Subject: Powered knee-ankle prosthesis

We run supervised gait training and assessment for rehabilitation clinics, and we build and repair our own equipment. For above-knee amputees we need a prosthetic leg with a powered knee and a powered ankle, on which our staff can try out control programs. We would build four a year.

The wearer weighs up to 113.4 kg, and a stumble can put three times that on the foot. From our gait records each joint needs 182.6 N m at peak and 50 N m continuously, and 300°/s over the whole charge. The knee must bend to at least 100° and go slightly past straight; the ankle needs 30° each way. With the motors idle the leg must swing freely and give when pushed. It should walk for an hour between charges, at about 35 W, and nothing in it may exceed 60 V DC.

Complete with socket, foot and shoe it should weigh no more than 7.5 kg. For our shortest wearers the knee's centre may be 500 mm above the floor at most, and taller ones must be catered for. Below the socket, keep it within 160 mm wide, wiring included. It takes the usual four-hole pyramid adapter (M6 on a 36 mm square) above, and below a low-profile carbon foot, size 27, with two M8 bolts 48 mm apart.

We record both joint angles, the thigh's angle, and all forces and moments at the foot. An attendant must be able to stop the drives at once. Use is indoors and dry, on treadmill and stairs, never without our staff.

Parts and outside work should stay under €30,000 a leg. Our workshop machines, welds, bends sheet and prints plastics; castings, mouldings, composites, gears, grinding, heat treatment and circuit boards come from the usual subcontractors.

## Design

**A drive that can be pushed back**

The impact is 3 × 9.81 × 113.4 = 3,337 N at the foot. The harder demand is 182.6 N m from a joint that must also swing freely when idle. A small motor behind a 100:1 strain-wave reducer would give the torque, but a rotor's inertia is felt at the joint times the ratio squared. I want the largest flat motor that fits the width and the lowest ratio that does the job.

A stock frameless motor, 85 mm across with a 26 mm stack, gives 2.6 N m continuously and 8.3 N m at peak. 182.6 / 8.3 = 22, so the ratio is 22:1. The magnet ring, 160 g at about 28 mm radius, then feels like 0.16 × 0.028² × 22² = 0.06 kg m² at the joint. At 100:1 it would be 1.25.

A plain planetary stage with a 12-tooth sun and an 84-tooth ring gives only 1 + 84/12 = 8:1, and a second stage costs width. Stepped planets do it in one: the sun drives 54 teeth, and 18 teeth on the same shaft roll in the fixed ring. That is 1 + 84 × 54 / (12 × 18) = 22, in a gearbox 37 mm long.

At peak each of the three planets takes 8.3 / 0.006 / 3 = 461 N from the sun and 461 × 27 / 9 = 1,383 N from the ring. Together, at 33 mm radius, they return the 182.6 N m. The planet's front bearing sees about 1.1 kN, so the planets run in full-complement needle bearings of 6.7 kN. The gears are case-hardened 16MnCr5. The ring is cut from 42CrMo4 that is already quenched and tempered, since a thin ring would warp if it were hardened afterwards.

Between the ring housing's rim and the rear ring lies a gap of 18 mm, where the planets could catch fingers or clothing. A printed guard closes it. Its wall is only 0.6 mm thick, since the tooth tips run at 60.7 mm radius and the knee's front bars begin at 62. Fresh grease goes in through two 4 mm holes.

The price settles one thing early: both joints get the same motor, ring gear, planets and carriers. Sun shafts, sleeves, gearbox housings and encoders differ.

**Stacking the knee in its width**

Gearbox and motor lie side by side on the knee's axis, between two shank plates 93 mm apart. The thigh's plates run outside these. From the far side come 37 mm of gearbox, 1 mm of air, a 6 mm motor mount, 38 mm of motor and 9.6 mm of encoder, which leaves 1.4 mm to the near plate.

The gearbox drives only the far shank plate, through three 5 mm dowels on an 18 mm radius. Without any help from friction each takes 182.6 / (3 × 0.018) = 3.4 kN, or 172 MPa in shear. Two 6 mm dowels 55 mm apart pass the torque on to the bottom plate, at 3.3 kN each. Rubber pads stop the knee at 112° of flexion and 5° past straight.

Four leads must cross this joint. A free loop outside would add width and catch on things, so they roll in a closed channel under the motor. The thickest, 2.5 mm, bends on 22.7 mm, nine times its diameter.

**Getting the ankle's drive out of the shoe**

On the ankle's own axis the gearbox housing, 60.5 mm in radius, would reach below the foot's top face, which is only 52 mm down. So the actuator sits 137 mm higher, in the calf. A toothed belt on a 50 mm pulley would have to pull 182.6 / 0.025 = 7.3 kN. Two rigid links, 25 mm either side of the axes, form a parallelogram and keep the ratio at 1:1.

Each link carries 182.6 / 0.05 = 3.7 kN with the foot square to the shank, and 3.7 / cos 45° = 5.2 kN at the ends of travel. Its needle bearings bear 11 kN, and its fluted section of 65 mm² sees 79 MPa. Two horns on the crank meet a tooth under the top block at 45° each way, metal on metal: 3.2 kN on about 35 mm², or 92 MPa. Each horn is 28 mm broad at its tip and 34 mm at its root. With a root of 31 mm, a crash would bend it (34 / 31)² = 1.2 times as hard.

**Height, batteries and measuring**

A 30 × 2 mm prosthetic tube joins the two modules, in a split clamp at each end. It is 61 mm long for the shortest wearer, and a taller one gets a longer piece. Peak torque bends it to 158 MPa and the impact adds 19.

A belt pack would spare the leg some mass, but needs heavy leads past the hip. I put four three-cell packs round the tube instead, in series: 44.4 V and 4 × 11.1 × 0.87 = 38.6 Wh. Braking current that full packs can't take goes into a 5.6 Ω resistor on the calf frame.

Motors, drivers, controller, encoders, thigh sensor, pyramid adapters and foot are bought. A six-axis load cell for 5,000 N and 200 N m sits between ankle and foot. The attendant's stop is a pendant whose two contacts break feed and return of the drivers' torque-off inputs.

**Making four a year**

No casting or moulding tool pays at this number. Frames, plates and the foot bracket are milled from 7075-T6, for strength at low mass. Faces that must agree, such as the seats for output bearing and ring gear or a link's two eyes, are cut in one holding. Carriers and motor housings are turned. Covers and the battery box are printed in ABS, which asks for inserts wherever a screw must come out again. Socket, cable channel and gear guards are PA12, since grease can crack ABS.

**Putting it together**

Each large planet is shrunk on its small one first, timed tooth to tooth. Then each gearbox is closed, with the guard already bonded to its rear ring. The knee's motor is built up on its mount and pushed into the gearbox by hand; the shaft finds its last bearing blind. Top plate, shank plates and thigh plates follow. At the ankle the crank goes on with links and foot attached, then the near frame, the rotor and the top block. The tube joins both halves. Later, the knee's driver comes out under the front cover, and the packs behind a lid with two screws.

**Check against the brief**

- Peak torque, 182.6 N m: missed, since motor and ratio give just that, less the gears' friction. The gears need a higher ratio, set by the measured loss, at a cost in speed. The tube clamps are to be tested. By estimate the rim of the hole that ends each clamp's slit yields once in compression at full peak, and the clamp needs a thicker wall there and a fatigue test. The ring's teeth, softer than the planets', need a sum for pitting.
- Continuous torque, 50 N m: 57.2 by the motor's rating, before the gears' friction; that and its temperature under the covers are to be tested.
- Speed, 300°/s: 409 at 48 V by the motor's rating, and in proportion 337 at 39.6 V, or 3.3 V a cell. Under load on nearly flat packs it is to be tested.
- Travel, 100° and 30°: met, with 112° and 5° at the knee and 45° each way at the ankle.
- Free swing: to be tested.
- Impact, 3,337 N: missed off-centre, and still to be tested. The near knee bearing takes half, 1.67 kN, and 1.67 + 3.337 × 53 / 110 = 3.3 kN if the impact lands on the shoe's near edge. A ball bearing like the far one bears only 2.1, so a sliding spherical bearing of 20 kN sits there. In swing it carries some 50 N, and drags by 50 × 0.2 × 0.008 = 0.08 N m at most. On the far side the gearbox's output bearing shares the load; the split must be worked out, since 3.3 kN would overload the ball bearing alone. The ankle's two bearings, 37 mm apart, have 8 kN each and see 1.67 + 3.337 × 53 / 37 = 6.4. The load cell reaches its 200 N m if the full impact lands 60 mm from its axis, so a stumble on the toes can overload it. On the ball of the foot, 135 mm ahead, the impact makes 3.337 × 135 = 450 N m, and at the ankle's stop 450 / 0.05 / cos 45° = 12.7 kN on each link. A stronger cell, larger link bearings and the thicker tube clamps must all bear that. The tube sees 158 × 450 / 182.6 + 19 = 408 MPa, against a yield of some 500. The knee's front bars meet with 450 / 0.066 = 6.8 kN, on four M3 screws each; these and the printed socket are still to be worked out.
- One hour at 35 W: 38.6 / 35 = 1.1 h on paper with new packs; to be tested. They must be replaced before a tenth of their capacity is gone.
- Under 60 V: about 50 V in normal running, braking included. If the brake resistor's guard cuts out, the limit rests on the controller, which is to be tested.
- Mass, 7.5 kg: missed. The pieces add up to about 8.5 kg by estimate, and the scales must confirm it. The packs are only 0.3 kg of it: can the clinics work with 8.5 kg or a little more?
- Knee height, 500 mm: met, with 329 + 114 = 443 mm. Taller wearers: met, by a longer tube and longer leads to knee and packs.
- Width, 160 mm: met, about 145 over the battery leads and the stop's tether.
- Pyramid adapter and foot bolts: met, with M6 on a 36 mm square and two M8 48 mm apart.
- Recording: met by the encoders, thigh sensor and load cell, the last up to 5,000 N and 200 N m. The encoders only count, so each joint must be zeroed after power-up.
- Stop: met by the pendant, but there is no brake. A stopped knee gives way, so the wearer needs a handrail and harness. A relay must then short the knee motor's phases to make it sink slowly, which is to be tested.
- Price, €30,000: not costed; quotes must be added up before release. The shared actuator, the bought parts and the lack of tooling serve it.
- Treadmill and stairs, indoors and dry: to be tested; the boards stand open and must stay dry.

Some weak spots remain. The ankle's crank and links move in the open, which keeps the leg to supervised use with no fingers or loose clothing near them; they need a guard. The gear guards keep out clothing and a light touch, but a push can press their thin wall onto the turning teeth, 61.1 - 60.7 = 0.4 mm behind it. Hands must stay off them while the drives are live. They need a stiffer wall, such as sheet steel, and what they bear is to be tested. The packs have no protection circuit of their own: the controller watches the cells, and the plugs are pulled after use. They need a circuit that cuts off without the controller, and frees the drives before 60 V. No sum here covers a full-speed crash into the ankle's stop. Horns, links and gears need one before anyone wears the leg, and after a crash the horns' roots must be inspected.

The model that follows doesn't yet have the higher ratio, the stronger load cell, the larger link bearings, the thicker tube clamps, the relay, the crank's guard, the stiffer gear guards or the packs' protection circuit. Only ratio and mass may wait; the rest must be in before anyone wears the leg.

design.py (build123d, millimetres) builds the pieces and their assembly, and ends with product, the parts list, where each made piece names the folder of its shop programs. Its other words: bodies: what moves as one, the first standing still; joins: how the copies of a body hold; joints: a tree, each at 0 in the pose drawn; stops: copies that meet at the end of a range; loops: pins that close a linkage; couples: gears, screws, belts and cables; cables: drawn only; order: each copy with the way it comes from, and how far; show: about six seconds of the product at work; stands: false if it is held, hung or bolted down; mounted: what a wall, door or bench holds; yearly: how many are made in a year; spec: the ratings, loads, sizes and flows of such a product; drives: what moves each axis; tools: tool points with their payload. Part 1 of 5:

FILE: design.py
"""Powered knee-ankle prosthesis: two backdrivable 22:1 actuators, a parallelogram to the ankle, batteries on the shank.

The leg's own frames have x forward, y up along the link and z along the joint axes, toward the near (motor) side.
"""
import math
from collections import defaultdict
from typing import NamedTuple

from build123d import *


def polar(radius, angle):
    return radius * math.cos(math.radians(angle)), radius * math.sin(math.radians(angle))


def turned(point, angle):
    c, s = polar(1, angle)
    return point[0] * c - point[1] * s, point[0] * s + point[1] * c


def circle_of(radius, count, first=0):
    return [polar(radius, first + k * 360 / count) for k in range(count)]


def both_sides(x, y):
    return [(-x, y), (x, y)]


# ---------------------------------------------------------------- axes and pose
SHANK_LENGTH = 329  # knee to ankle, at the pylon's shortest setting
LINK_LENGTH = 137  # calf actuator to ankle
CRANK_RADIUS = 25
ANKLE_HEIGHT = 124
SHANK_LEAN = 19
FOOT_PITCH = 16
KNEE_FLEXION, KNEE_EXTENSION = 112, 5
ANKLE_SWING = 45

# ---------------------------------------------------------------- standard parts
PITCH = {2.5: 0.45, 3: 0.5, 4: 0.7, 5: 0.8, 6: 1.0, 8: 1.25}
CLEARANCE = {2.5: 2.9, 3: 3.4, 4: 4.5, 5: 5.5, 6: 6.6, 8: 9}
KEY_FLATS = {2.5: 1.5, 3: 2, 4: 2.5, 5: 3, 6: 4, 8: 5}
CAP_HEAD = {2.5: (4.5, 2), 3: (5.5, 2.5), 4: (7, 3), 5: (8.5, 4), 6: (10, 5)}  # across, key
BUTTON_HEAD = {2.5: 4.7, 3: 5.7, 4: 7.6, 8: 14}
SUNK_HEAD = 2.24  # ISO 10642: head over thread
BEARINGS = {"6800": (10, 19, 5, 12.9), "6900": (10, 22, 6, 13.8)}  # bore, outside, width, inner ring
THIN_BORE, THIN_OUTSIDE, THIN_WIDTH, THIN_BALL, THIN_BALLS = 101.6, 114.3, 6.35, 3.18, 62  # 4 inch thin-section bearing
DRAWN_CUPS, NEEDLE_D, NEEDLE_CUP = {"HN0808": (8, 12, 8, 19), "HN1010": (10, 14, 10, 23)}, 1.5, 0.5  # bore, outside, width, needles
PIVOT_BORE, PIVOT_RACE, PIVOT_OUTSIDE, PIVOT_INNER_WIDTH, PIVOT_OUTER_WIDTH = 10, 14, 22, 14, 13  # needle bearing NA4900-2RS
SWIVEL_BORE, SWIVEL_OUTSIDE, SWIVEL_BALL, SWIVEL_INNER_WIDTH, SWIVEL_OUTER_WIDTH = 10, 19, 16, 9, 6  # spherical plain bearing GE10C
SHIM, SHIMS = 0.5, {8: 14, 10: 16, 15: 21}  # DIN 988: thickness, and the outside for each bore
KEY_WIDTH, KEY_LENGTH, KEY_SEAT, KEY_GROOVE = 3, 16, 1.8, 1.4  # DIN 6885 A 3 x 3
INSERT_HOLE, INSERT_LENGTH = 4, 4  # M3 heat-set insert
ADAPTER_HOLES = [(x, z) for x in (-18, 18) for z in (-18, 18)]  # prosthetic four-hole pattern: M6 on a 36 mm square
ADAPTER_SIDE = 52
LEAD_IN = 0.3
PRESS, SHRINK, BEARING_FIT, PUSH, SLIP, SPIGOT_PLAY = 0.03, 0.025, 0.006, 0.01, 0.03, 0.1  # on a shaft's diameter; a bearing's journal is k5, a push fit g6
BONDED, FLOAT = 0.02, 0.3  # play round a bearing's outer ring; room behind the one of each pair that slides
DOWEL_OVER, DOWEL_UNDER, DOWEL_PLAY = 0.008, 0.01, 0.03  # a dowel is m6; the hole that keeps it is under size, and the other has room for the scatter of both pieces' hole distances
CIRCLE_PLAY = 0.04  # that room where three dowels on a circle go in at once
NEEDLE_GRIP, NEEDLE_PLAY = 0.025, 0.005  # a drawn cup in light alloy wants R6, and its pin h5
CLIP_WIDE, CLIP_BAND, CLIP_LEGS, CLIP_REACH, CLIP_HOLE = 10, 1.2, 2.6, 8, 4.4  # nylon P-clip for M4; its reach is from the cable to the screw

# ---------------------------------------------------------------- gearbox; its z runs from the output face to the rear
MODULE, PRESSURE_ANGLE, TOOTH_THINNING = 1, 20, 0.04
SUN_TEETH, LARGE_TEETH, SMALL_TEETH, RING_TEETH = 12, 54, 18, 84
SUN_SHIFT = 0.3  # the large planets have as much the other way
RATIO = 1 + RING_TEETH * LARGE_TEETH / (SUN_TEETH * SMALL_TEETH)  # 22
ORBIT = MODULE * (SUN_TEETH + LARGE_TEETH) / 2
PLANET_ANGLES = (90, 210, 330)
PLANETS = [polar(ORBIT, a) for a in PLANET_ANGLES]
POSTS = circle_of(35.5, 3, 30)
CARRIER_THICK, CARRIER_FLANGE, CARRIER_FLANGE_R = 8, 1.2, 52.6
CARRIER_POCKET = [(11, 3.5), (45, 10.5), (*polar(47.5, 32), "arc"), (30.5, 35.5)]  # beside a planet that lies on +x
REAR_POCKET = [(20.5, 8), (47, 9), (*polar(48.3, 31), "arc"), (30.5, 37.5), (14.5, 17.5)]
CARRIER_WEB = 1.4
CARRIER_PILOT, REAR_OPENING = 16, 40
OUTPUT_SCREWS, OUTPUT_DOWELS, RIM_SCREWS = circle_of(22, 3, 30), circle_of(18, 3, 90), circle_of(45.5, 6, 30)
GEAR_GAP, SMALL_END, THRUST = 21, 12, SHIM + 0.1  # between the carriers; the small planet's teeth end here; a shim and play at each end of a planet
LARGE_WIDTH = GEAR_GAP - SMALL_END - THRUST
LARGE_FACE, LARGE_HUB_R, LARGE_RIM_R, LARGE_WEB, RECESS_CORNER = (0.5, 7), 9.5, 22.7, 1.5, 1
GEARBOX_LENGTH = 2 * CARRIER_THICK + GEAR_GAP
PLANET_JOURNAL_D, PLANET_JOURNAL, PLANET_SEAT_D = DRAWN_CUPS["HN0808"][0], 8.2, 12
PLANET_KEY, PLANET_KEY_PLAY = 8, 0.06  # it only backs up the shrink fit, so it is one size down and leaves play to time the pair
POST_D, POST_LENGTH = 10, 26
POST_POCKET = (POST_LENGTH - GEAR_GAP) / 2
RING_AT, RING_WIDTH, RING_R, RING_TIP_R = 9, 10.5, 46, 41.2
RING_FLANGE, RING_FLANGE_R = 3, 53.5
RING_SCALLOP = [(*polar(46.5, -22), 4.2), polar(58, -27), (62, 0), polar(58, 27), (*polar(46.5, 22), 4.2), (46.5, 0, "arc")]  # between the screws
RING_SCREWS, RING_DOWELS = circle_of(49.5, 6), circle_of(49.5, 3, 30)
HOUSING_R, HOUSING_STEP, HOUSING_RELIEF = 60.5, 10.3, 8.8
HOUSING_END = RING_AT + RING_WIDTH - RING_FLANGE
SHOULDER_D = 110.5  # bears on a thin-section bearing's outer ring only
LUG_TOP, LUG_HALF, LUG_ROW = 63, 26.5, 12.4  # flat that hangs from a top plate
LUG_SCREWS, LUG_DOWELS = (-22, 0, 22), (-11, 11)
REAR_RING_WIDTH, REAR_RING_ROW = 8.9, 3  # the row is measured from the gearbox's rear face
REAR_RING_SCREWS, REAR_RING_DOWELS = (-23.5, 23.5), (-12, 12)
GUARD_R, GUARD_BORE_R, GUARD_SPAN, GUARD_LIP = 61.7, 61.1, (7.8, 32), (59.5, 0.6)  # between the planets' tips and the knee's bars; the lip (radius, thickness) lies on the rear ring's face
GUARD_PADS, GREASE_HOLE = (0, 180, 270), (4, 24)  # the pads lie between the planets, so that they pass them; the hole's diameter and height
SUN_AT, SUN_WIDTH, SHAFT_D, SHAFT_TAIL_D = 19, 9, 10, 8
SLEEVE_D, SLEEVE_BORE, SLEEVE_ROOM, SHORT_SLEEVE = 12.6, 10.1, 13.2, 11

# ---------------------------------------------------------------- motor; its z runs from the mount's face to the end cover
STATOR_D, STATOR_BORE, STACK, STACK_AT, WINDING = 85, 63, 26, 3, 4.5
STATOR_SLOTS, POLES, AIR_GAP, ROTOR_BORE, ROTOR_AT, ROTOR_LENGTH = 18, 20, 0.6, 51, 2, 28
BOND_GAP = 0.06
BARREL_R, BARREL_LENGTH, BARREL_SPIGOT, BARREL_SHOULDER_R = 47.5, 35, 2, 41.1
FIN_ROOT_R, FIN_GROOVE, FIN_GROOVES = 44, 2.5, [8.25 + 4 * k for k in range(5)]
MOTOR_BOLT_R = 45
MOUNT_SCREWS, COVER_SCREWS = circle_of(MOTOR_BOLT_R, 4, 22.5), circle_of(MOTOR_BOLT_R, 8, 22.5)
LEAD_NOTCH = (12, 5.8)  # wide, deep; it faces -y
MOUNT_THICK, MOUNT_R, WINDING_POCKET, BEARING_BOSS_R, BEARING_LIP_D = 6, 49, 3, 12.5, 16.5
COVER_THICK, COVER_SPIGOT = 3, 1.5
SHIELD_WEB, SHIELD_POCKET = 1.4, (15, 40, 27)  # between the ribs of an end shield: from, to, half angle
HUB_LENGTH, HUB_BOSS, HUB_SHOULDER_R, HUB_POCKET, HUB_WEB = 31.5, 0.8, 27.5, (8.5, 23.5), (14.5, 17)
HUB_KEY_AT = 16
MOTOR_END = HUB_LENGTH + BEARINGS["6800"][2]  # outer face of the cover's bearing
KNEE_MOTOR_TURN = 45  # brings the leads out at the lower front
READER_ANGLE, READER_HOLES, READER_SEAT, ENCODER_HUB = -25, [(33, -9), (33, 9)], 7, 6
DRIVER_HOLES, DRIVER_BASE = [(x, y) for x in (-13, 13) for y in (-12, 12)], 3

# ---------------------------------------------------------------- knee
PLATE, WINDOW_EDGE = 4.5, 0.8
LOWER_IN = 46.5  # inner faces of the lower side plates
UPPER_IN = LOWER_IN + PLATE + 0.5
KNEE_TOP, CROSS_FRONT, CROSS_REAR = 73, 28, -27
STOP_ANGLE = 180 - KNEE_FLEXION / 2  # the rear bumpers meet on this line
FLEXION_PAD, EXTENSION_PAD = 5, 3
LIP_INNER, LIP_OUTER = turned((64, -FLEXION_PAD), STOP_ANGLE), turned((73, -FLEXION_PAD), STOP_ANGLE)
ROW_HEIGHT = (LUG_TOP + KNEE_TOP) / 2
ROW_SCREWS, ROW_DOWELS = [(x, ROW_HEIGHT) for x in (-21, -7, 7, 21)], both_sides(14, ROW_HEIGHT)
LOWER_SCREWS, LOWER_DOWELS, LOWER_DOWEL = [(x, -67.5) for x in (-19.5, -6.5, 6.5, 19.5)], both_sides(27.5, -65), (6, 14)  # these dowels pass the knee's torque
LEDGE, EAR_FRONT, EAR_LENGTH, DOWEL_OUT = (22, 59), 33.5, 13, 4.3  # the bottom plate is deeper round its dowels
BAR_BACK, BAR_FRONT, BAR_HIGH, BAR_WALL = 62, 70, 18, 2.5
BAR_SCREWS = [((BAR_BACK + BAR_FRONT) / 2, y) for y in (4.5, 13.5)]
# The knee's leads roll in a closed channel under the motor. Its near part, the tray, is fixed to the thigh; its far lanes, the guide, turn with the shank
TRAY_R, TRAY_WALL, TRAY_ROOM, TRAY_SPAN, TRAY_ANGLES = 50, 1.2, 3, (-8.5, 42), (-14, -187)
TRAY_NECK, TRAY_SLANT, TRAY_EARS, TRAY_EAR = 26.3, (1, 23.5), (-112.5, -157.5), 2  # between these x the tray narrows to this z, to pass the motor's leads; its ears lie under two of the cover's screws
GUIDE_EDGE, GUIDE_GAP, GUIDE_ANGLES, GUIDE_SCREWS, GUIDE_FOOT = 2.5, 0.8, (-45, -120), both_sides(18.5, 9), 2  # x, z on the bottom plate
TRAY_SCREWS = [(EXTENSION_PAD + BAR_HIGH / 2, z) for z in (10, 28)]  # y, z
TIE_BAND, TIE_SPAN, TIE_GRIP, TIE_AHEAD = (2.5, 1), 8.6, 2, 4  # a cable tie presses the leads against the roof, this many degrees ahead of each mouth
LOOP_LEADS, LOOP_AT = (2.5, 2, 2, 1.6), -102  # their diameters, from the outside in; where their bend lies with the knee straight
LOOP_CLIP_AT = 9  # z of the screw of their P-clip, under the lower bar
BROW = [(BAR_FRONT, EXTENSION_PAD + BAR_HIGH), (54, 50.5, "arc"), (CROSS_FRONT, KNEE_TOP)]
BROW_SCREWS, BROW_WALL = [polar(69, 24), polar(72, 62)], 1.8
HINGE_R, HINGE_BOSS_R, HINGE_BOSS = 16, 14, 2.5
OUTPUT_HUB_R = 29
AXLE_FLANGE, AXLE_SEAT_D, AXLE_JOURNAL = 2, 12, 5.8
AXLE_CAP_D, AXLE_CAP_HIGH = 13.6, 4
KNEE_MOTOR_AT = -LOWER_IN + GEARBOX_LENGTH + 1 + MOUNT_THICK
TAB_INNER, TAB_LENGTH, TAB_SCREWS, TAB_DOWELS = 14, 28.5, both_sides(20, 6), both_sides(20, -4)  # x, z in the knee
SADDLE_ANGLE, SADDLE_R, KNEE_DRIVER_AT = 42, 52.5, 9.5
IMU_HOLES, IMU_SPAN, IMU_THREAD = both_sides(8, 35), (-18, 18, 27, 51), 6  # x, z under the top plate
CAP_HALF, CAP_WALL = 17.5, 1.8
NEAR_CAP_REACH, NEAR_CAP_SCREWS, NEAR_CAP_STAY = 42, both_sides(7, -51), (12, -18)  # a third screw stays it, just clear of the upper plate's swing
FAR_CAP_REACH, FAR_CAP_SCREWS, FAR_CAP_SINK = 44, both_sides(10, 16.5), 1.6
TETHER_D, TETHER_CLIP_R, TETHER_CLIP_ANGLE = 3, 65.5, -30  # on the far lower plate
HOLDER_SCREW, HOLDER_SINK = (0, -65), 0.8

# ---------------------------------------------------------------- shank
CALF_DROP = SHANK_LENGTH - LINK_LENGTH
BLOCK_TOP, BLOCK_HALF, BLOCK_WIDE = 72, 34, 49
BLOCK_SCREWS, BLOCK_EDGE_SCREWS = (-27.5, 27.5), both_sides(29.5, (LUG_TOP + BLOCK_TOP) / 2)
PYLON_D, PYLON_WALL = 30, 2  # prosthetic tube
CLAMP_SIDE, CLAMP_HIGH, CLAMP_BASE, CLAMP_R, CLAMP_ROOT, CLAMP_LUG, CLAMP_SLIT = 51, 23, 5, 18.5, 1, (23, 11), 1.5
PILOT_D, PILOT_DEPTH, CLAMP_SLEEVE = 35, 7, 6.8  # a sleeve carries the collar's bore on into the plate, so that the tube is held over one diameter
SLIT_END, PINCH_AT, PINCH_SEAT = (7, 10.2), (18.5, 18.6), (9, 3)  # the hole that ends the slit (diameter, height); the pinch bolt (reach, height); its spot face
LUG_RELIEF = (17.5, 8)  # a round-ended slot frees the lugs from the base: how near it comes to the axis, and its width
PYLON_LENGTH = CALF_DROP - KNEE_TOP - BLOCK_TOP + 2 * PILOT_DEPTH
TOE_ROOM = (23, 5.6)  # half length and height of the relief in the battery holder, which lets the ankle module turn 8 degrees each way on the pylon
PACK, PACK_ROOM = (58, 32, 25), 1.5  # three cells, 870 mAh, with room to vary and swell
PACK_FUSE, PACK_FUSE_AMPS = (19, 6.5, 6.5), 30  # in its sleeve, on the pack's end
PACK_PAD, PACK_PAD_THICK = (20, 28), 2  # foam, squeezed into that room beside and behind each pack, and under the side packs
BOX_BACK, BOX_STEP, BOX_FRONT = -77, -39, 25
BOX_TOP, BOX_ROOF, BOX_FLOOR = -61, -KNEE_TOP - 0.2, BLOCK_TOP - CALF_DROP + 0.6
BOX_GAP, BOX_WALL, BOX_END, BOX_RIM, BOX_LEDGE, LID_THICK, TONGUE = 26.4, 1.7, 1.8, 2.5, 4.5, 2, 4
BOX_HALF = BOX_GAP + 2 * BOX_WALL + PACK[2] + PACK_ROOM
BOX_SEAM_AT, BOX_SEAM = -51, 0.4  # a fine vee down each side
LID_SCREWS = [(-68, -51), (-68, 51)]  # y, z
PANEL_FOOT, PANEL_LEAN, PANEL_LENGTH, TRUSS = (66, -168), 8, 118, 2.4
TRUSS_WEB, CROSS_BAR = 1.6, 7  # ahead of the top block the trusses are thicker, and tied
CONTROLLER_SIZE, CONTROLLER_LIFT = (80, 114), 3
CONTROLLER_HOLES = [(x, y) for x in (-35, 35) for y in (7, 111)]  # across and up the panel
BOARD_SIZE, BOARD_THICK, BOARD_AT, PANEL_BOSS = (88, 96), 1.6, 58, 4
BOARD_HOLES, BOARD_EDGE = [(x, y) for x in (-39.5, 39.5) for y in (-32, 32)], BOARD_SIZE[1] / 2
# Socket and plug together: wide, thick, long, and how far a level one stands over the board's edge
CONNECTORS = {"XT60 upright": (15.6, 8.2, 24, 0), "XH6 upright": (17.4, 5.8, 9.8, 0), "GH4 upright": (8.3, 4.3, 7.3, 0), "GH5 upright": (9.5, 4.3, 7.3, 0), "XT60 level": (15.6, 8.2, 26, 16),
              "XT30 level": (10.2, 5.2, 20, 10), "PH2 level": (5.9, 4.8, 9.6, 1.5), "GH2 level": (5.8, 4.3, 7.2, 1.3), "GH4 level": (8.3, 4.3, 7.2, 1.3), "GH8 level": (13.3, 4.3, 7.2, 1.3),
              "PHD16 level": (17.9, 5, 11.5, 2), "PHD22 level": (23.9, 5, 11.5, 2)}
# +x is the near side. The charge socket faces up at the near corner, in the open; the upright ones stay plugged, and are reached with the bracket unscrewed.
SOCKETS = {"battery": ("XT60 upright", 3, 13), "pack 1": ("XH6 upright", -33.5, 10), "pack 2": ("XH6 upright", -33.5, 23), "pack 3": ("XH6 upright", 33.5, 23), "pack 4": ("XH6 upright", 33.5, 10),
           "stop": ("GH4 upright", -31.2, 31), "encoder": ("GH5 upright", -33, -2), "amplifier": ("GH4 upright", 37, -2),
           "controller": ("PHD22 level", -30.5, BOARD_EDGE), "knee power": ("XT60 level", -9, BOARD_EDGE), "knee": ("GH8 level", 7, BOARD_EDGE), "thigh sensor": ("GH4 level", 19, BOARD_EDGE),
           "charge": ("PHD16 level", 33.5, BOARD_EDGE), "controller power": ("PH2 level", -16, -BOARD_EDGE), "cut-out": ("GH2 level", -8.5, -BOARD_EDGE), "brake": ("XT30 level", 2.5, -BOARD_EDGE),
           "ankle": ("GH8 level", 17.2, -BOARD_EDGE), "ankle power": ("XT60 level", 33, -BOARD_EDGE)}
POLE_PITCH, GH_PITCH, POLE_HOLES, POLE_INSET = {"XT60": 7.2, "XT30": 5}, 1.25, {"XT60 upright": 4.5, "XT60 level": 2.7, "XT30 level": 1.9}, 8.4
SUPPLY_VOLTS, SUPPLY_AMPS, FUSE_AMPS, BRAKE_OHMS = 44.4, 60, 25, 5.6
LEAD_CLIP_D, LEAD_CLIP_X, LEAD_CLIP_BOSS = 5, 10, 4.6  # holds the two leads of a rear pack, on the top block's near edge

# ---------------------------------------------------------------- ankle, about the calf actuator's axis
FRAME_IN, FRAME_THICK, FRAME_LUG_HALF, NEAR_LUG = 12, 6, 33, 16
SHOULDER_POST, SHOULDER_R = (37, -62), 6.5
FRAME_POSTS = [*both_sides(*SHOULDER_POST), (0, -108)]
FRAME_POST_POCKET = POST_LENGTH / 2 - FRAME_IN
FRAME_ROW = FRAME_IN - CARRIER_FLANGE + LUG_ROW
TIP_R = 15.5
PIVOT_SINK, PIVOT_LIP = 0.1, 1  # the outer ring lies below the frame's inner face, against a lip
ANKLE_BOSS = PIVOT_SINK + PIVOT_OUTER_WIDTH + PIVOT_LIP - FRAME_THICK
RESISTOR_AT, RESISTOR_HOLES, RESISTOR_FLANGE, RESISTOR_HIGH = (0, 50), both_sides(15, 0), 2, 12  # SOT-227, on the near frame's inner face
RESISTOR_TERMINALS = [(7.5, y) for y in (-6.3, 6.3)]
CUT_OUT_AT, CUT_OUT_TAB, CUT_OUT_SPAN = (24, 46), 1.3, (-2.8, 12.2)  # TO-220, beside the resistor
ANKLE_DRIVER_AT = (-6, -70)
AMPLIFIER_AT, AMPLIFIER_R, AMPLIFIER_SCREWS = (0, -96), 20, both_sides(19, -78)
GEAR_COVER_R, GEAR_COVER_OUT, GEAR_COVER_THICK, GEAR_COVER_POSTS = 56, 53.4, 4, both_sides(24, -62)
KIT_D, KIT_HOLES, KIT_SPRING = 35, both_sides(23, 0), 0.3  # the ankle's encoder rides on the shaft; a spring plate keeps it from turning
KIT_HUB_R, KIT_SCREW_AT = 7, 1.9  # its set screw is reached through the case
SHELL_R, SHELL_RISE, SHELL_SKIRT, SHELL_SINK = 49.5, 3.8, 9, 1.6  # the calf's motor cover
SHELL_SCREWS = [p for p in COVER_SCREWS if abs(p[1]) > abs(p[0])]
SHELL_SEAMS, SHELL_SEAM, SHELL_LAND = (44.5, 18), (1, 0.4), 5  # radii of the seams in its crown, their width and depth; the outer one runs round the screws
LINK_PIN_D, _, LINK_THICK, _ = DRAWN_CUPS["HN1010"]
LINK_HALF, EYE_R, FLUTE = 6, 10, (7.2, 3.8)
FORK = LINK_THICK / 2 + SHIM + 0.05
CRANK_R, CRANK_DISC, CRANK_BOSS_R, CRANK_NECK_R, CHEEK_THICK, CHEEK_R = 51, 3.5, 34, 9.5, 5.5, 8.5
# The ankle's hard stops: two horns on the crank meet a tooth under the top block, metal on metal, 5 degrees before the links would touch anything
HORN_R, TOOTH_HALF, TOOTH_TIP, TOOTH_SPAN = 62, 16, 53, (-11.5, -5)
HORN_BACK = (-12, 4)  # a horn's back rises from the rim between these angles
CRANK_RECESS = (75, 6.2)  # half angle and corner radius: the disc is thinned only under the links, and stays full round the horns
PIN_HEAD_D, PIN_HEAD_HIGH, PIN_HEAD_SINK = 12, 1, 1.1
LINK_CAP_D, LINK_CAP_HIGH = 18.8, 2  # a link pin's head, and the cap on its other end
LINK_HEAD_SINK, LINK_CAP_SINK, LINK_CAP_ROOM = 2.1, 2.25, 0.2  # their recesses in the foot bracket, and the room under the cap
CRANK_BOSS = FRAME_IN - CARRIER_FLANGE - FORK
HORN_SCREWS, RECESS_SCREWS = ([(x, y) for x, y in RIM_SCREWS if side * y > 0] for side in (1, -1))
PINS = both_sides(CRANK_RADIUS, 0)
LONG_SLEEVE = 2 * FRAME_IN - CARRIER_FLANGE + CARRIER_THICK + MOUNT_THICK - BEARINGS["6800"][2]

# ---------------------------------------------------------------- foot, about the ankle
LOBE_R, BRACKET_HALF, BRACKET_BASE, BRACKET_FOOT, FORK_FLOOR = 13, 11.5, 16, 25, 12
FORK_RIB = 6  # ties the cheeks round the ankle pin
CELL_D, CELL_THICK = 65, 10
CELL_RELIEF = (43, 0.8)  # the bracket bears on the cell's outer ring only
CELL_OUTER = [polar(26, a) for a in (43, 90, 137, 223, 270, 317)]  # x, z
CELL_INNER = circle_of(14, 4, 45)
RISER_HIGH, RISER_SEAT, FOOT_BOLTS, FOOT_PAD = 17, 7, both_sides(24, 0), 14
FOOT_TOP = BRACKET_FOOT + CELL_THICK + RISER_HIGH
FOOTBED = [(-110, -85), (-20, -85), (40, -90), (100, -97), (150, -95), (205, -84)]
# height, back, front, half width at the heel, half width in front
SHOE_ROWS = [(-102, -84, 186, 37, 48), (-88, -86, 192, 39, 50), (-74, -86, 190, 40, 49), (-60, -85, 168, 41, 46), (-47, -83, 134, 41, 43),
             (-33, -80, 107, 41, 41), (-18, -78, 85, 40, 39), (-2, -76, 75, 39, 37), (18, -74, 60, 38, 34)]
SOLE_ROWS = [(-118, -90, 186, 41, 50), (-100, -96, 192, 43, 53), (-80, -92, 195, 41, 52)]

# ---------------------------------------------------------------- above the knee, along the thigh
PYRAMID_BASE, DOME_R, DOME_BASE_R, PYRAMID_NECK, PYRAMID_HIGH, PYRAMID_SLOPE = 5, 25, 17, 13, 11.5, 9
RECEIVER_GAP, RECEIVER_SCREW, ADAPTER_LENGTH = 2, 12, 68
RECEIVER_ROOM, RECEIVER_LOBE, RECEIVER_REACH = 20, 14, 19  # the lower receiver's square hollow, and the bosses of its set screws
FRONT_BOSS = 25  # round the upper receiver's long set screw, from the pyramid
SOCKET_AT, ADAPTER_D = 164, 43
# The socket's floor lies between the adapter's flange and an anchor plate, whose hexagon hub is screwed tight on that flange
SOCKET_FLOOR, FLANGE_D, FLANGE_THICK, ANCHOR_D, ANCHOR_THICK, ANCHOR_HUB, SPIGOT_D, SPIGOT_PITCH = 13, 62, 3, 70, 5, 36, 30, 1.5
# height, back, front, half width
SOCKET_ROWS = [(164, -33, 39, 35), (170, -39.5, 48, 43), (177, -46, 57, 50), (191, -56, 71, 61), (208, -63, 83, 69), (228, -70, 91, 76), (250, -76, 95, 80),
               (273, -82, 99, 83), (296, -86, 101, 85), (319, -89, 101, 86), (342, -91, 100, 87), (365, -93, 99, 88), (388, -94, 97, 88)]
SOCKET_WALL = 3.5
VALVE_AT, VALVE_WAY, VALVE_D = (73, -49, 221), (0.72, -0.63, -0.28), 28

X, Y, Z = Vector(1, 0, 0), Vector(0, 1, 0), Vector(0, 0, 1)
PLAN = Plane((0, 0, 0), x_dir=X, z_dir=-Y)  # its x and y are the leg's x and z
END_VIEW = Plane((0, 0, 0), x_dir=Y, z_dir=X)  # its x and y are the leg's y and z


# ================================================================ shared features
def loop(corners, radius=0):
    """A face through corners (x, y). A third value is that corner's own radius, or "arc" for a point on an arc between its neighbours."""
    ends = [k for k, c in enumerate(corners) if "arc" not in c]
    edges = []
    for a, b in zip(ends, ends[1:] + ends[:1]):
        between = corners[(a + 1) % len(corners)]
        edges.append(Edge.make_three_point_arc(corners[a][:2], between[:2], corners[b][:2]) if "arc" in between else Edge.make_line(corners[a][:2], corners[b][:2]))
    face = Face(Wire(edges))
    for corner in (corners[k] for k in ends):
        if size := corner[2] if len(corner) > 2 else radius:
            face = face.fillet_2d(size, [min(face.vertices(), key=lambda v: (Vector(v) - Vector(corner[:2])).length)])
    return face if face.normal_at().Z > 0 else -face


def mirrored(corners):
    return [(-c[0], *c[1:]) for c in reversed(corners)]


def inverted(corners):
    return [(c[0], -c[1], *c[2:]) for c in reversed(corners)]


def tangent(point, radius, side):
    """Where a line from the point touches a circle about the origin."""
    return polar(radius, math.degrees(math.atan2(point[1], point[0]) + side * math.acos(radius / math.hypot(*point[:2]))))


def slab(faces, start, end, mode=Mode.ADD, plane=Plane.XY):
    """Extrudes outlines from one height to another."""
    for face in faces if isinstance(faces, list) else [faces]:
        extrude(plane.offset(start) * face, amount=end - start, dir=plane.z_dir, mode=mode)


def disc(radius, centre=(0, 0), bore=0):
    rim, *inner = (Wire.make_circle(r, Plane((*centre, 0))) for r in (radius, bore) if r)
    return Face(rim, inner)


def oblong(x0, x1, y0, y1, radius=0):
    return loop([(x0, y0), (x1, y0), (x1, y1), (x0, y1)], radius)


def stadium(x, y0, y1, radius):
    """A bar with round ends along y, between the centres y0 and y1."""
    return loop([(x + radius, y0), (x + radius, y1), (x, y1 + radius, "arc"), (x - radius, y1), (x - radius, y0), (x, y0 - radius, "arc")])


def sector(inner, outer, half, radius):
    """Part of a ring, about +x."""
    return loop([polar(inner, -half), polar(outer, -half), (outer, 0, "arc"), polar(outer, half), polar(inner, half), (inner, 0, "arc")], radius)


def spin(profile, mode=Mode.ADD):
    """Revolves a profile of (radius, z) about z."""
    revolve(Plane.XZ * loop(profile), axis=Axis.Z, mode=mode)


def rod(*steps, bore=0, chamfer_by=LEAD_IN):
    """The profile of a stepped round piece from (diameter, from, to), with both ends chamfered."""
    points = [(d / 2, z) for d, *ends in steps for z in ends]
    (r0, z0), (r1, z1), c = points[0], points[-1], chamfer_by
    return [(bore / 2, z0), (r0 - c, z0), (r0, z0 + c), *points[1:-1], (r1, z1 - c), (r1 - c, z1), (bore / 2, z1)]


def at_z(points, z):
    return [(x, y, z) for x, y in points]


def at_y(points, y):
    return [(x, y, z) for x, z in points]


def facing(point, out):
    return Location(Plane(Vector(point), z_dir=out))


class Bore(NamedTuple):
    """A hole. kind: plain, sunk (countersunk), thread, pin (reamed) or seat (bored, flat floor); mouth: the diameter of its chamfer."""
    kind: str
    d: float
    depth: float
    through: bool = True
    mouth: float = 0

    @property
    def core(self):
        return round(self.d - PITCH[self.d], 2) if self.kind == "thread" else self.d

    @property
    def drilled(self):
        """The depth to which the drill's full diameter goes."""
        return self.depth + (0 if self.through else 3.5 * PITCH[self.d] if self.kind == "thread" else 0.6 if self.kind == "pin" else 0)

    def tool(self):
        r, edge = self.d / 2, max(self.mouth - self.d, 0) / 2
        wall = [(r + edge, 0), (r, -edge)] if edge else [(r, 0)]
        floor = [(r, -self.depth), (0, -self.depth)]
        if not self.through and self.kind in ("thread", "pin"):
            core = self.core / 2 if self.kind == "thread" else r - 0.1
            floor = [floor[0], (core, -self.depth), (core, -self.drilled), (0, -self.drilled - core * math.tan(math.radians(20)))]
        return Solid.revolve(Plane.XZ * loop([(0, 0), *wall, *floor]), 360, Axis.Z)


def plain(d, depth):
    return Bore("plain", d, depth)


def clear(size, depth):
    return Bore("plain", CLEARANCE[size], depth)


def sunk(size, depth):
    return Bore("sunk", CLEARANCE[size], depth, True, SUNK_HEAD * size)


def thread(size, depth, through=False):
    return Bore("thread", size, depth, through)


def pin(d, depth, through=False):
    return Bore("pin", d, depth, through, d + 2 * LEAD_IN)


def dowel_seat(d, depth):
    return Bore("pin", d - DOWEL_UNDER, depth, False, d + 2 * LEAD_IN)


def seat(d, depth, through=False):
    return Bore("seat", d, depth, through, d + 2 * LEAD_IN)


def bearing_seat(size, room=0):
    _, outside, width, _ = BEARINGS[size]
    return seat(outside + BONDED, width + room)


def cup_seat(size):
    """A drawn cup holds by its grip alone, and is pressed in flush."""
    _, outside, width, _ = DRAWN_CUPS[size]
    return seat(outside - NEEDLE_GRIP, width, True)


def holes(bore, points, out=Z):
    """Cuts one kind of hole at each point of a face that looks along out."""
    tool = bore.tool()
    add([tool.moved(facing(p, out)) for p in points], mode=Mode.SUBTRACT)


def tip_radius(teeth, shift=0):
    return MODULE * (teeth / 2 + 1 + shift)


def gear_corners(teeth, shift=0, thinning=TOOTH_THINNING, root=None, tip=None):
    """Involute teeth, one of them on +x."""
    pressure = math.radians(PRESSURE_ANGLE)
    base, tip = MODULE * teeth / 2 * math.cos(pressure), tip or tip_radius(teeth, shift)
    root = root or tip_radius(teeth, shift) - 2.25 * MODULE

    def half(r):
        roll = math.acos(min(base / r, 1))
        return math.degrees((math.pi / 2 + 2 * shift * math.tan(pressure) - thinning / MODULE) / teeth + math.tan(pressure) - pressure - math.tan(roll) + roll)

    start = max(root, base)
    flank = [(root,)] * (start > root) + [(start,), ((start + tip) / 2, "arc"), (tip,)]
    tooth = [(r, -half(r), *arc) for r, *arc in flank] + [(tip, 0, "arc")] + [(r, half(r), *arc) for r, *arc in reversed(flank)] + [(root, 180 / teeth, "arc")]
    return [(*polar(r, a + k * 360 / teeth), *arc) for k in range(teeth) for r, a, *arc in tooth]


def keyway(bore, length, play=0):
    slab(oblong(0, bore / 2 + KEY_GROOVE, -(KEY_WIDTH + play) / 2, (KEY_WIDTH + play) / 2), 0, length, Mode.SUBTRACT)


def key_seat(shaft, z, length=KEY_LENGTH):
    slab(stadium(0, z - (length - KEY_WIDTH) / 2, z + (length - KEY_WIDTH) / 2, KEY_WIDTH / 2), shaft / 2 - KEY_SEAT, shaft, Mode.SUBTRACT, Plane.YZ)


# ================================================================ gearbox, the same at knee and ankle
# A guard closes it round the planets; teeth and needles get a tacky open-gear grease, renewed through the guard's holes.
def carrier_profile(bore):
    r = (THIN_BORE - BONDED) / 2
    return [(bore / 2, 0), (CARRIER_FLANGE_R - LEAD_IN, 0), (CARRIER_FLANGE_R, LEAD_IN), (CARRIER_FLANGE_R, CARRIER_FLANGE), (r, CARRIER_FLANGE),
            (r, CARRIER_THICK - 0.4), (r - 0.4, CARRIER_THICK), (bore / 2, CARRIER_THICK)]


def carrier_features(pocket):
    for angle in PLANET_ANGLES:
        slab([loop(side, 3.2).rotate(Axis.Z, angle) for side in (pocket, inverted(pocket))], CARRIER_WEB, CARRIER_THICK, Mode.SUBTRACT)
    holes(cup_seat("HN0808"), at_z(PLANETS, CARRIER_THICK))
    holes(seat(POST_D, POST_POCKET), at_z(POSTS, CARRIER_THICK))
    holes(sunk(4, CARRIER_THICK - POST_POCKET), at_z(POSTS, 0), -Z)


def make_output_carrier():
    with BuildPart() as carrier:
        spin(carrier_profile(CARRIER_PILOT))
        carrier_features(CARRIER_POCKET)
        holes(bearing_seat("6800", FLOAT), [(0, 0, CARRIER_THICK)])
        holes(thread(5, CARRIER_THICK, True), at_z(OUTPUT_SCREWS, 0), -Z)
        holes(thread(4, CARRIER_THICK, True), at_z(RIM_SCREWS, 0), -Z)
        holes(dowel_seat(5, 5), at_z(OUTPUT_DOWELS, 0), -Z)
    return carrier.part


def make_rear_carrier():
    with BuildPart() as carrier:
        spin(carrier_profile(REAR_OPENING))
        carrier_features(REAR_POCKET)
    return carrier.part


POST_PROFILE, POST_THREAD = rod((POST_D - SLIP, 0, POST_LENGTH)), thread(4, 8.5)


def make_post():
    with BuildPart() as post:
        spin(POST_PROFILE)
        holes(POST_THREAD, [(0, 0, POST_LENGTH)])
        holes(POST_THREAD, [(0, 0, 0)], -Z)
    return post.part


LARGE_TIP_R = tip_radius(LARGE_TEETH, -SUN_SHIFT)
LARGE_PROFILE = [(PLANET_SEAT_D / 2, 0), (LARGE_HUB_R, 0), (LARGE_HUB_R, LARGE_FACE[0]), (LARGE_TIP_R, LARGE_FACE[0]), (LARGE_TIP_R, LARGE_FACE[1]), (LARGE_HUB_R, LARGE_FACE[1]),
                 (LARGE_HUB_R, LARGE_WIDTH), (PLANET_SEAT_D / 2, LARGE_WIDTH)]


def make_large_planet(corner=RECESS_CORNER):
    """It is shrunk on the small planet in a fixture that holds a tooth of each in line. The recesses have round corners for the quench."""
    with BuildPart() as planet:
        slab(loop(gear_corners(LARGE_TEETH, -SUN_SHIFT)), *LARGE_FACE)
        slab(disc(LARGE_HUB_R), 0, LARGE_WIDTH)
        for side, mouth in ((-1, 0), (1, LARGE_WIDTH)):
            floor = (sum(LARGE_FACE) + side * LARGE_WEB) / 2
            spin([(LARGE_HUB_R, mouth), (LARGE_HUB_R, floor, corner), (LARGE_RIM_R, floor, corner), (LARGE_RIM_R, mouth)], Mode.SUBTRACT)
        holes(pin(PLANET_SEAT_D, LARGE_WIDTH, True), [(0, 0, 0)], -Z)
        keyway(PLANET_SEAT_D, LARGE_WIDTH, PLANET_KEY_PLAY)
    return planet.part


# The small planet is cut on its shaft, since 18 teeth leave too little rim for a keyed bore
SMALL_PLANET = [(PLANET_JOURNAL_D - NEEDLE_PLAY, THRUST - PLANET_JOURNAL, THRUST), (2 * tip_radius(SMALL_TEETH), THRUST, SMALL_END), (PLANET_SEAT_D + SHRINK, SMALL_END, GEAR_GAP - THRUST),
                (PLANET_JOURNAL_D - NEEDLE_PLAY, GEAR_GAP - THRUST, GEAR_GAP - THRUST + PLANET_JOURNAL)]
PLANET_KEY_AT = SMALL_END + LEAD_IN + PLANET_KEY / 2
PLANET_KEY_SEAT = (PLANET_KEY_AT + KEY_WIDTH / 2, PLANET_KEY + KEY_WIDTH)  # middle and length; it runs out at the shoulder


def make_small_planet():
    """z = 0 is the output carrier's inner face; the needles run on its journals."""
    front, (_, *teeth), *rear = SMALL_PLANET
    with BuildPart() as planet:
        spin(rod(front, (PLANET_SEAT_D, *teeth), *rear))
        slab(loop(gear_corners(SMALL_TEETH)), *teeth)
        key_seat(PLANET_SEAT_D, *PLANET_KEY_SEAT)
    return planet.part


RING_STEPS = [(2 * RING_R - SLIP, 0, RING_WIDTH - RING_FLANGE), (2 * RING_FLANGE_R, RING_WIDTH - RING_FLANGE, RING_WIDTH)]
RING_PROFILE = rod(*RING_STEPS, bore=2 * RING_TIP_R)
RING_GAPS = gear_corners(RING_TEETH, thinning=-TOOTH_THINNING, root=RING_TIP_R, tip=MODULE * (RING_TEETH / 2 + 1.25))


def ring_blank(bore):
    spin([(bore, 0), *RING_PROFILE[1:-1], (bore, RING_WIDTH)])
    slab([loop(RING_SCALLOP).rotate(Axis.Z, angle) for angle in (90, 210, 330)], 0, RING_WIDTH, Mode.SUBTRACT)
    holes(sunk(3, RING_FLANGE), at_z(RING_SCREWS, RING_WIDTH))
    holes(pin(3 + CIRCLE_PLAY, RING_FLANGE, True), at_z(RING_DOWELS, RING_WIDTH))


def make_ring_gear():
    with BuildPart() as ring:
        ring_blank(0)
        slab(loop(RING_GAPS), 0, RING_WIDTH, Mode.SUBTRACT)
    return ring.part


def lugged(radius, half):
    """A round outline with a flat lug on top."""
    root = math.sqrt(radius ** 2 - half ** 2)
    return loop([(half, root, 6), (half, LUG_TOP), (-half, LUG_TOP), (-half, root, 6), (0, -radius, "arc")])


def ring_seat(half, screws):
    """Housing for the output bearing and the ring gear, with the lug that takes the torque."""
    slab(lugged(HOUSING_R, half), CARRIER_FLANGE, HOUSING_STEP)
    slab(lugged(RING_FLANGE_R, half), HOUSING_STEP, HOUSING_END)
    holes(seat(2 * RING_R, HOUSING_END - CARRIER_FLANGE, True), [(0, 0, HOUSING_END)])
    holes(Bore("seat", SHOULDER_D, HOUSING_RELIEF - CARRIER_FLANGE, False), [(0, 0, CARRIER_FLANGE)], -Z)
    holes(seat(THIN_OUTSIDE + BONDED, THIN_WIDTH), [(0, 0, CARRIER_FLANGE)], -Z)
    holes(thread(3, HOUSING_END - HOUSING_RELIEF, True), at_z(RING_SCREWS, HOUSING_END))
    holes(dowel_seat(3, 5), at_z(RING_DOWELS, HOUSING_END))
    holes(thread(5, 11.5), [(x, LUG_TOP, LUG_ROW) for x in screws], Y)
    holes(dowel_seat(4, 6), [(x, LUG_TOP, LUG_ROW) for x in LUG_DOWELS], Y)


def make_rear_ring():
    """The rear carrier's bearing slides in it, so that its dowels alone place it; z = 0 is the gearbox's rear face."""
    with BuildPart() as ring:
        slab(lugged(HOUSING_R, LUG_HALF), -REAR_RING_WIDTH, 0)
        holes(Bore("seat", SHOULDER_D, REAR_RING_WIDTH), [(0, 0, 0)])
        holes(seat(THIN_OUTSIDE + BONDED, CARRIER_FLANGE + THIN_WIDTH + FLOAT), [(0, 0, 0)])
        holes(thread(3, 7), [(x, LUG_TOP, -REAR_RING_ROW) for x in REAR_RING_SCREWS], Y)
        holes(dowel_seat(3, 4), [(x, LUG_TOP, -REAR_RING_ROW) for x in REAR_RING_DOWELS], Y)
    return ring.part


def make_gear_guard():
    """Closes the gap round the planets. It is bonded to the rear ring, and three pads rest on the ring housing; z is the gearbox's."""
    (front, end), (lip, thick), face, rest = GUARD_SPAN, GUARD_LIP, GEARBOX_LENGTH - REAR_RING_WIDTH, HOUSING_R + 0.05
    with BuildPart() as guard:
        spin([(GUARD_BORE_R, front), (GUARD_R, front), (GUARD_R, end), (rest, end), (rest, face), (lip, face), (lip, face - thick), (GUARD_BORE_R, face - thick)])
        slab([sector(rest, (GUARD_BORE_R + GUARD_R) / 2, 12, 0).rotate(Axis.Z, angle) for angle in GUARD_PADS], front, HOUSING_STEP)
        slab(oblong(-FRAME_LUG_HALF - 4, FRAME_LUG_HALF + 4, 0, LUG_TOP + 5), front, HOUSING_END + 0.3, Mode.SUBTRACT)  # room for the housings' lugs
        slab(oblong(-LUG_HALF - 4.5, LUG_HALF + 4.5, 0, LUG_TOP + 5), face, end, Mode.SUBTRACT)
        for side in (-1, 1):
            holes(plain(GREASE_HOLE[0], 2), [(side * GUARD_R, 0, GREASE_HOLE[1])], X * side)
    return guard.part


# The sun is cut on its shaft, since 12 teeth leave no rim round a bore
# The shafts' z is the gearbox's. The knee's motor lies behind the gearbox, the ankle's beyond the crank.
# Each runs in two bearings: the motor cover's holds it, the output carrier's lets it slide. It gives enough at the sun to share the load among the planets.
# At the ankle that bearing is clamped on the shaft and slides in its seat. At the knee it is bonded in its seat, and the shaft's end is a push fit in it
SUN_D, SUN_END = 2 * tip_radius(SUN_TEETH, SUN_SHIFT), SUN_AT + SUN_WIDTH
KNEE_HUB_AT = KNEE_MOTOR_AT + LOWER_IN
ANKLE_HUB_AT = CARRIER_FLANGE - 2 * FRAME_IN - FRAME_THICK
END_THREAD, DRAW = thread(4, 10), 0.3  # the shaft ends short of its stack, so that the end screw clamps it
JOURNAL_D = SHAFT_D + BEARING_FIT
KNEE_LEAD_IN = 0.5  # the knee's shaft finds its bearing blind
KNEE_SHAFT = [(SHAFT_D - PUSH, CARRIER_THICK - BEARINGS["6800"][2], SUN_AT), (SUN_D, SUN_AT, SUN_END), (JOURNAL_D, SUN_END, KNEE_HUB_AT + MOTOR_END + ENCODER_HUB - DRAW)]
ANKLE_SHAFT = [(JOURNAL_D, ANKLE_HUB_AT - MOTOR_END + DRAW, SUN_AT), (SUN_D, SUN_AT, SUN_END), (SHAFT_TAIL_D - PUSH, SUN_END, 46)]
KNEE_SLEEVE = KNEE_HUB_AT - SUN_END


def sun_shaft(steps, key_at, screw_end, lead_in=LEAD_IN):
    with BuildPart() as shaft:
        spin(rod(steps[0], (SHAFT_TAIL_D - 1, SUN_AT, SUN_END), steps[2], chamfer_by=lead_in))
        slab(loop(gear_corners(SUN_TEETH, SUN_SHIFT)), SUN_AT, SUN_END)
        key_seat(SHAFT_D, key_at)
        holes(END_THREAD, [(0, 0, screw_end)], Z if screw_end > 0 else -Z)
    return shaft.part


def make_knee_sun_shaft():
    return sun_shaft(KNEE_SHAFT, KNEE_HUB_AT + HUB_KEY_AT, KNEE_SHAFT[2][2], KNEE_LEAD_IN)


def make_ankle_sun_shaft():
    return sun_shaft(ANKLE_SHAFT, ANKLE_HUB_AT - HUB_KEY_AT, ANKLE_SHAFT[0][1])


def sleeve_profile(length):
    return rod((SLEEVE_D, 0, length), bore=SLEEVE_BORE, chamfer_by=0.2)


def make_short_sleeve():
    with BuildPart() as sleeve:
        spin(sleeve_profile(SHORT_SLEEVE))
    return sleeve.part


def make_knee_sleeve():
    with BuildPart() as sleeve:
        spin(sleeve_profile(KNEE_SLEEVE))
    return sleeve.part


def make_long_sleeve():
    with BuildPart() as sleeve:
        spin(sleeve_profile(LONG_SLEEVE))
    return sleeve.part


# ================================================================ motor, the same at knee and ankle
STATOR_SEAT_R = (STATOR_D + BOND_GAP) / 2
BARREL_OUTSIDE = rod((STATOR_D - SPIGOT_PLAY, -BARREL_SPIGOT, 0), (2 * BARREL_R, 0, BARREL_LENGTH))[1:-1]
BARREL_INSIDE = [(STATOR_SEAT_R + 0.4, BARREL_LENGTH), (STATOR_SEAT_R, BARREL_LENGTH - 0.4), (STATOR_SEAT_R, STACK_AT), (BARREL_SHOULDER_R, STACK_AT), (BARREL_SHOULDER_R, -BARREL_SPIGOT)]

def motor_housing_turning():
    spin(BARREL_OUTSIDE + BARREL_INSIDE)
    for z in FIN_GROOVES:
        slab(disc(BARREL_R + 1, bore=FIN_ROOT_R), z, z + FIN_GROOVE, Mode.SUBTRACT)


def make_motor_housing():
    with BuildPart() as housing:
        motor_housing_turning()
        wide, deep = LEAD_NOTCH
        slab(oblong(-wide / 2, wide / 2, -BARREL_R - 1, 0), BARREL_LENGTH - deep, BARREL_LENGTH, Mode.SUBTRACT)
        holes(thread(2.5, 6), at_z(COVER_SCREWS, BARREL_LENGTH))
        holes(thread(2.5, 5), at_z(MOUNT_SCREWS, 0), -Z)
    return housing.part


def shield_pockets(angles):
    return [sector(*SHIELD_POCKET, 4.2).rotate(Axis.Z, angle) for angle in angles]


COVER_BOSS = BARREL_LENGTH - HUB_LENGTH
COVER_PROFILE = [(BEARING_LIP_D / 2, -COVER_BOSS), (STATOR_D / 2 - LEAD_IN, -COVER_BOSS), (STATOR_D / 2, LEAD_IN - COVER_BOSS), (STATOR_D / 2, 0), (BARREL_R, 0),
                 (BARREL_R, COVER_THICK - LEAD_IN), (BARREL_R - LEAD_IN, COVER_THICK), (BEARING_LIP_D / 2, COVER_THICK)]


def make_motor_cover():
    """z = 0 lies on the housing; a rim centres it in the stator's seat."""
    with BuildPart() as cover:
        spin(COVER_PROFILE)
        slab(disc(BARREL_R, bore=BEARING_BOSS_R), -COVER_BOSS, -COVER_SPIGOT, Mode.SUBTRACT)
        slab(disc(BARREL_SHOULDER_R, bore=BEARING_BOSS_R), -COVER_BOSS, 0, Mode.SUBTRACT)
        slab(shield_pockets(range(READER_ANGLE + 60, READER_ANGLE + 360, 60)), 0, COVER_THICK - SHIELD_WEB, Mode.SUBTRACT)
        holes(bearing_seat("6800"), [(0, 0, -COVER_BOSS)], -Z)
        holes(clear(2.5, COVER_THICK), at_z(COVER_SCREWS, COVER_THICK))
        holes(thread(2.5, COVER_THICK, True), at_z([turned(p, READER_ANGLE) for p in READER_HOLES], COVER_THICK))
    return cover.part


HUB_R, HUB_END = (ROTOR_BORE - SLIP) / 2, ROTOR_AT + ROTOR_LENGTH
HUB_PROFILE = [(SHAFT_D / 2, 0), (SLEEVE_D / 2, 0), (SLEEVE_D / 2, HUB_BOSS), (HUB_SHOULDER_R, HUB_BOSS), (HUB_SHOULDER_R, ROTOR_AT), (HUB_R, ROTOR_AT), (HUB_R, HUB_END - 0.5),
               (HUB_R - 0.5, HUB_END), (SLEEVE_D / 2, HUB_END), (SLEEVE_D / 2, HUB_LENGTH), (SHAFT_D / 2, HUB_LENGTH)]


def rotor_hub_body():
    spin(HUB_PROFILE)
    pocket = disc(HUB_POCKET[1], bore=HUB_POCKET[0])
    slab(pocket, 0, HUB_WEB[0], Mode.SUBTRACT)
    slab(pocket, HUB_WEB[1], HUB_LENGTH, Mode.SUBTRACT)
    holes(plain(10, HUB_WEB[1] - HUB_WEB[0]), at_z(circle_of(sum(HUB_POCKET) / 2, 6, 30), HUB_WEB[1]))


def make_rotor_hub():
    with BuildPart() as hub:
        rotor_hub_body()
        keyway(SHAFT_D, HUB_LENGTH)
    return hub.part


def motor_seat(turn):
    """Pilot, room for the windings and screws, in a mount whose face lies at z = MOUNT_THICK. Its bore keeps the rotor off the stator until both bearings are in."""
    slab(disc(STATOR_D / 2), MOUNT_THICK - WINDING_POCKET, MOUNT_THICK, Mode.SUBTRACT)
    slab(shield_pockets(range(0, 360, 60)), SHIELD_WEB, MOUNT_THICK, Mode.SUBTRACT)
    holes(seat(SLEEVE_ROOM, MOUNT_THICK - WINDING_POCKET, True), [(0, 0, MOUNT_THICK - WINDING_POCKET)])
    holes(sunk(2.5, MOUNT_THICK), at_z([turned(p, turn) for p in MOUNT_SCREWS], 0), -Z)


# ================================================================ knee
def make_knee_ring_housing():
    with BuildPart() as housing:
        ring_seat(LUG_HALF, LUG_SCREWS)
    return housing.part


MOUNT_BACK = KNEE_MOTOR_AT - MOUNT_THICK
SADDLE = Plane((*polar(SADDLE_R, SADDLE_ANGLE), KNEE_DRIVER_AT), x_dir=Z, z_dir=(*polar(1, SADDLE_ANGLE), 0))
TAB_BORE_R = BARREL_R + 0.6


def make_knee_motor_mount():
    """The motor's inner end shield. Two tabs hang it from the top plate; the front one runs on as a saddle for the driver."""
    def on_circle(radius, x):
        return x, math.sqrt(radius ** 2 - x ** 2)

    saddle_top = (LUG_HALF - 1, (SADDLE_R - (LUG_HALF - 1) * math.cos(math.radians(SADDLE_ANGLE))) / math.sin(math.radians(SADDLE_ANGLE)), 4.5)
    saddle_end = turned((SADDLE_R, -16), SADDLE_ANGLE)
    front = [turned((math.sqrt(MOUNT_R ** 2 - 16 ** 2), -16), SADDLE_ANGLE), saddle_end, saddle_top, (LUG_HALF - 1, LUG_TOP), (TAB_INNER, LUG_TOP)]
    with BuildPart() as mount:
        slab(loop([(*front[0], 4.2), *front[1:], (-LUG_HALF, LUG_TOP), (*on_circle(MOUNT_R, -LUG_HALF), 6), (0, -MOUNT_R, "arc")]), 0, MOUNT_THICK)
        slab(loop([turned((math.sqrt(TAB_BORE_R ** 2 - 16 ** 2), -16), SADDLE_ANGLE), *front[1:], on_circle(TAB_BORE_R, TAB_INNER), (*polar(TAB_BORE_R, SADDLE_ANGLE), "arc")]),
             MOUNT_THICK, MOUNT_THICK + TAB_LENGTH)
        slab(loop([(-TAB_INNER, LUG_TOP), (-LUG_HALF, LUG_TOP), (-LUG_HALF, 48), (-21, 48), on_circle(TAB_BORE_R, -TAB_INNER)]), MOUNT_THICK, MOUNT_THICK + TAB_LENGTH)
        motor_seat(KNEE_MOTOR_TURN)
        holes(thread(4, 9), [(x, LUG_TOP, z - MOUNT_BACK) for x, z in TAB_SCREWS], Y)
        holes(dowel_seat(3, 4), [(x, LUG_TOP, z - MOUNT_BACK) for x, z in TAB_DOWELS], Y)
        holes(thread(2.5, 8), [SADDLE.from_local_coords(p) - Z * MOUNT_BACK for p in DRIVER_HOLES], SADDLE.z_dir)
    return mount.part


CROSS_SECTION = [(CROSS_FRONT, LUG_TOP), (CROSS_FRONT, KNEE_TOP), (CROSS_REAR, KNEE_TOP), LIP_OUTER, LIP_INNER, (CROSS_REAR - 1.5, LUG_TOP, 3.2)]


BOTTOM_SECTION = inverted([(EAR_FRONT, LEDGE[1]), (EAR_FRONT, 69.5), (CROSS_FRONT, KNEE_TOP), *CROSS_SECTION[2:5], (-30.2, LEDGE[1], 3.2), (-LEDGE[0], LEDGE[1]), (-LEDGE[0], LUG_TOP),
                           (LEDGE[0], LUG_TOP), LEDGE])


PILOT = Bore("seat", PILOT_D, PILOT_DEPTH, False, PILOT_D + 2 * CLAMP_ROOT + 0.4)  # takes a tube clamp's sleeve; the tube's end bears on its floor


def cross_plate_ends(half, screws, dowels, d, length):
    for side in (-1, 1):
        holes(thread(4, 9), at_z(screws, side * half), Z * side)
        holes(dowel_seat(d, length - DOWEL_OUT + 0.5), at_z(dowels, side * half), Z * side)


def make_top_plate():
    thick, rear_row = KNEE_TOP - LUG_TOP, GEARBOX_LENGTH - REAR_RING_ROW - LOWER_IN
    with BuildPart() as plate:
        slab(loop(CROSS_SECTION), -UPPER_IN, UPPER_IN)
        slab([oblong(-22, -12.5, 24.5, 38, 4.2), oblong(-12, 12, -27, -18, 4.2), oblong(12.5, 24, 24.5, 38, 4.2), oblong(-11, 11, 10.5, 30, 4.2)], -LUG_TOP - 7, -LUG_TOP, Mode.SUBTRACT, PLAN)
        holes(thread(6, thick, True), at_y(ADAPTER_HOLES, KNEE_TOP), Y)
        holes(plain(16, thick), [(0, KNEE_TOP, 0)], Y)
        holes(sunk(5, thick), [(x, KNEE_TOP, LUG_ROW - LOWER_IN) for x in LUG_SCREWS], Y)
        holes(sunk(3, thick), [(x, KNEE_TOP, rear_row) for x in REAR_RING_SCREWS], Y)
        holes(sunk(4, thick), at_y(TAB_SCREWS, KNEE_TOP), Y)
        holes(pin(4 + DOWEL_PLAY, 6), [(x, LUG_TOP, LUG_ROW - LOWER_IN) for x in LUG_DOWELS], -Y)
        holes(pin(3 + DOWEL_PLAY, 4.5), [(x, LUG_TOP, rear_row) for x in REAR_RING_DOWELS] + at_y(TAB_DOWELS, LUG_TOP), -Y)
        holes(sunk(2.5, thick), at_y(IMU_HOLES, KNEE_TOP), Y)
        cross_plate_ends(UPPER_IN, ROW_SCREWS, ROW_DOWELS, 4, 10)
    return plate.part
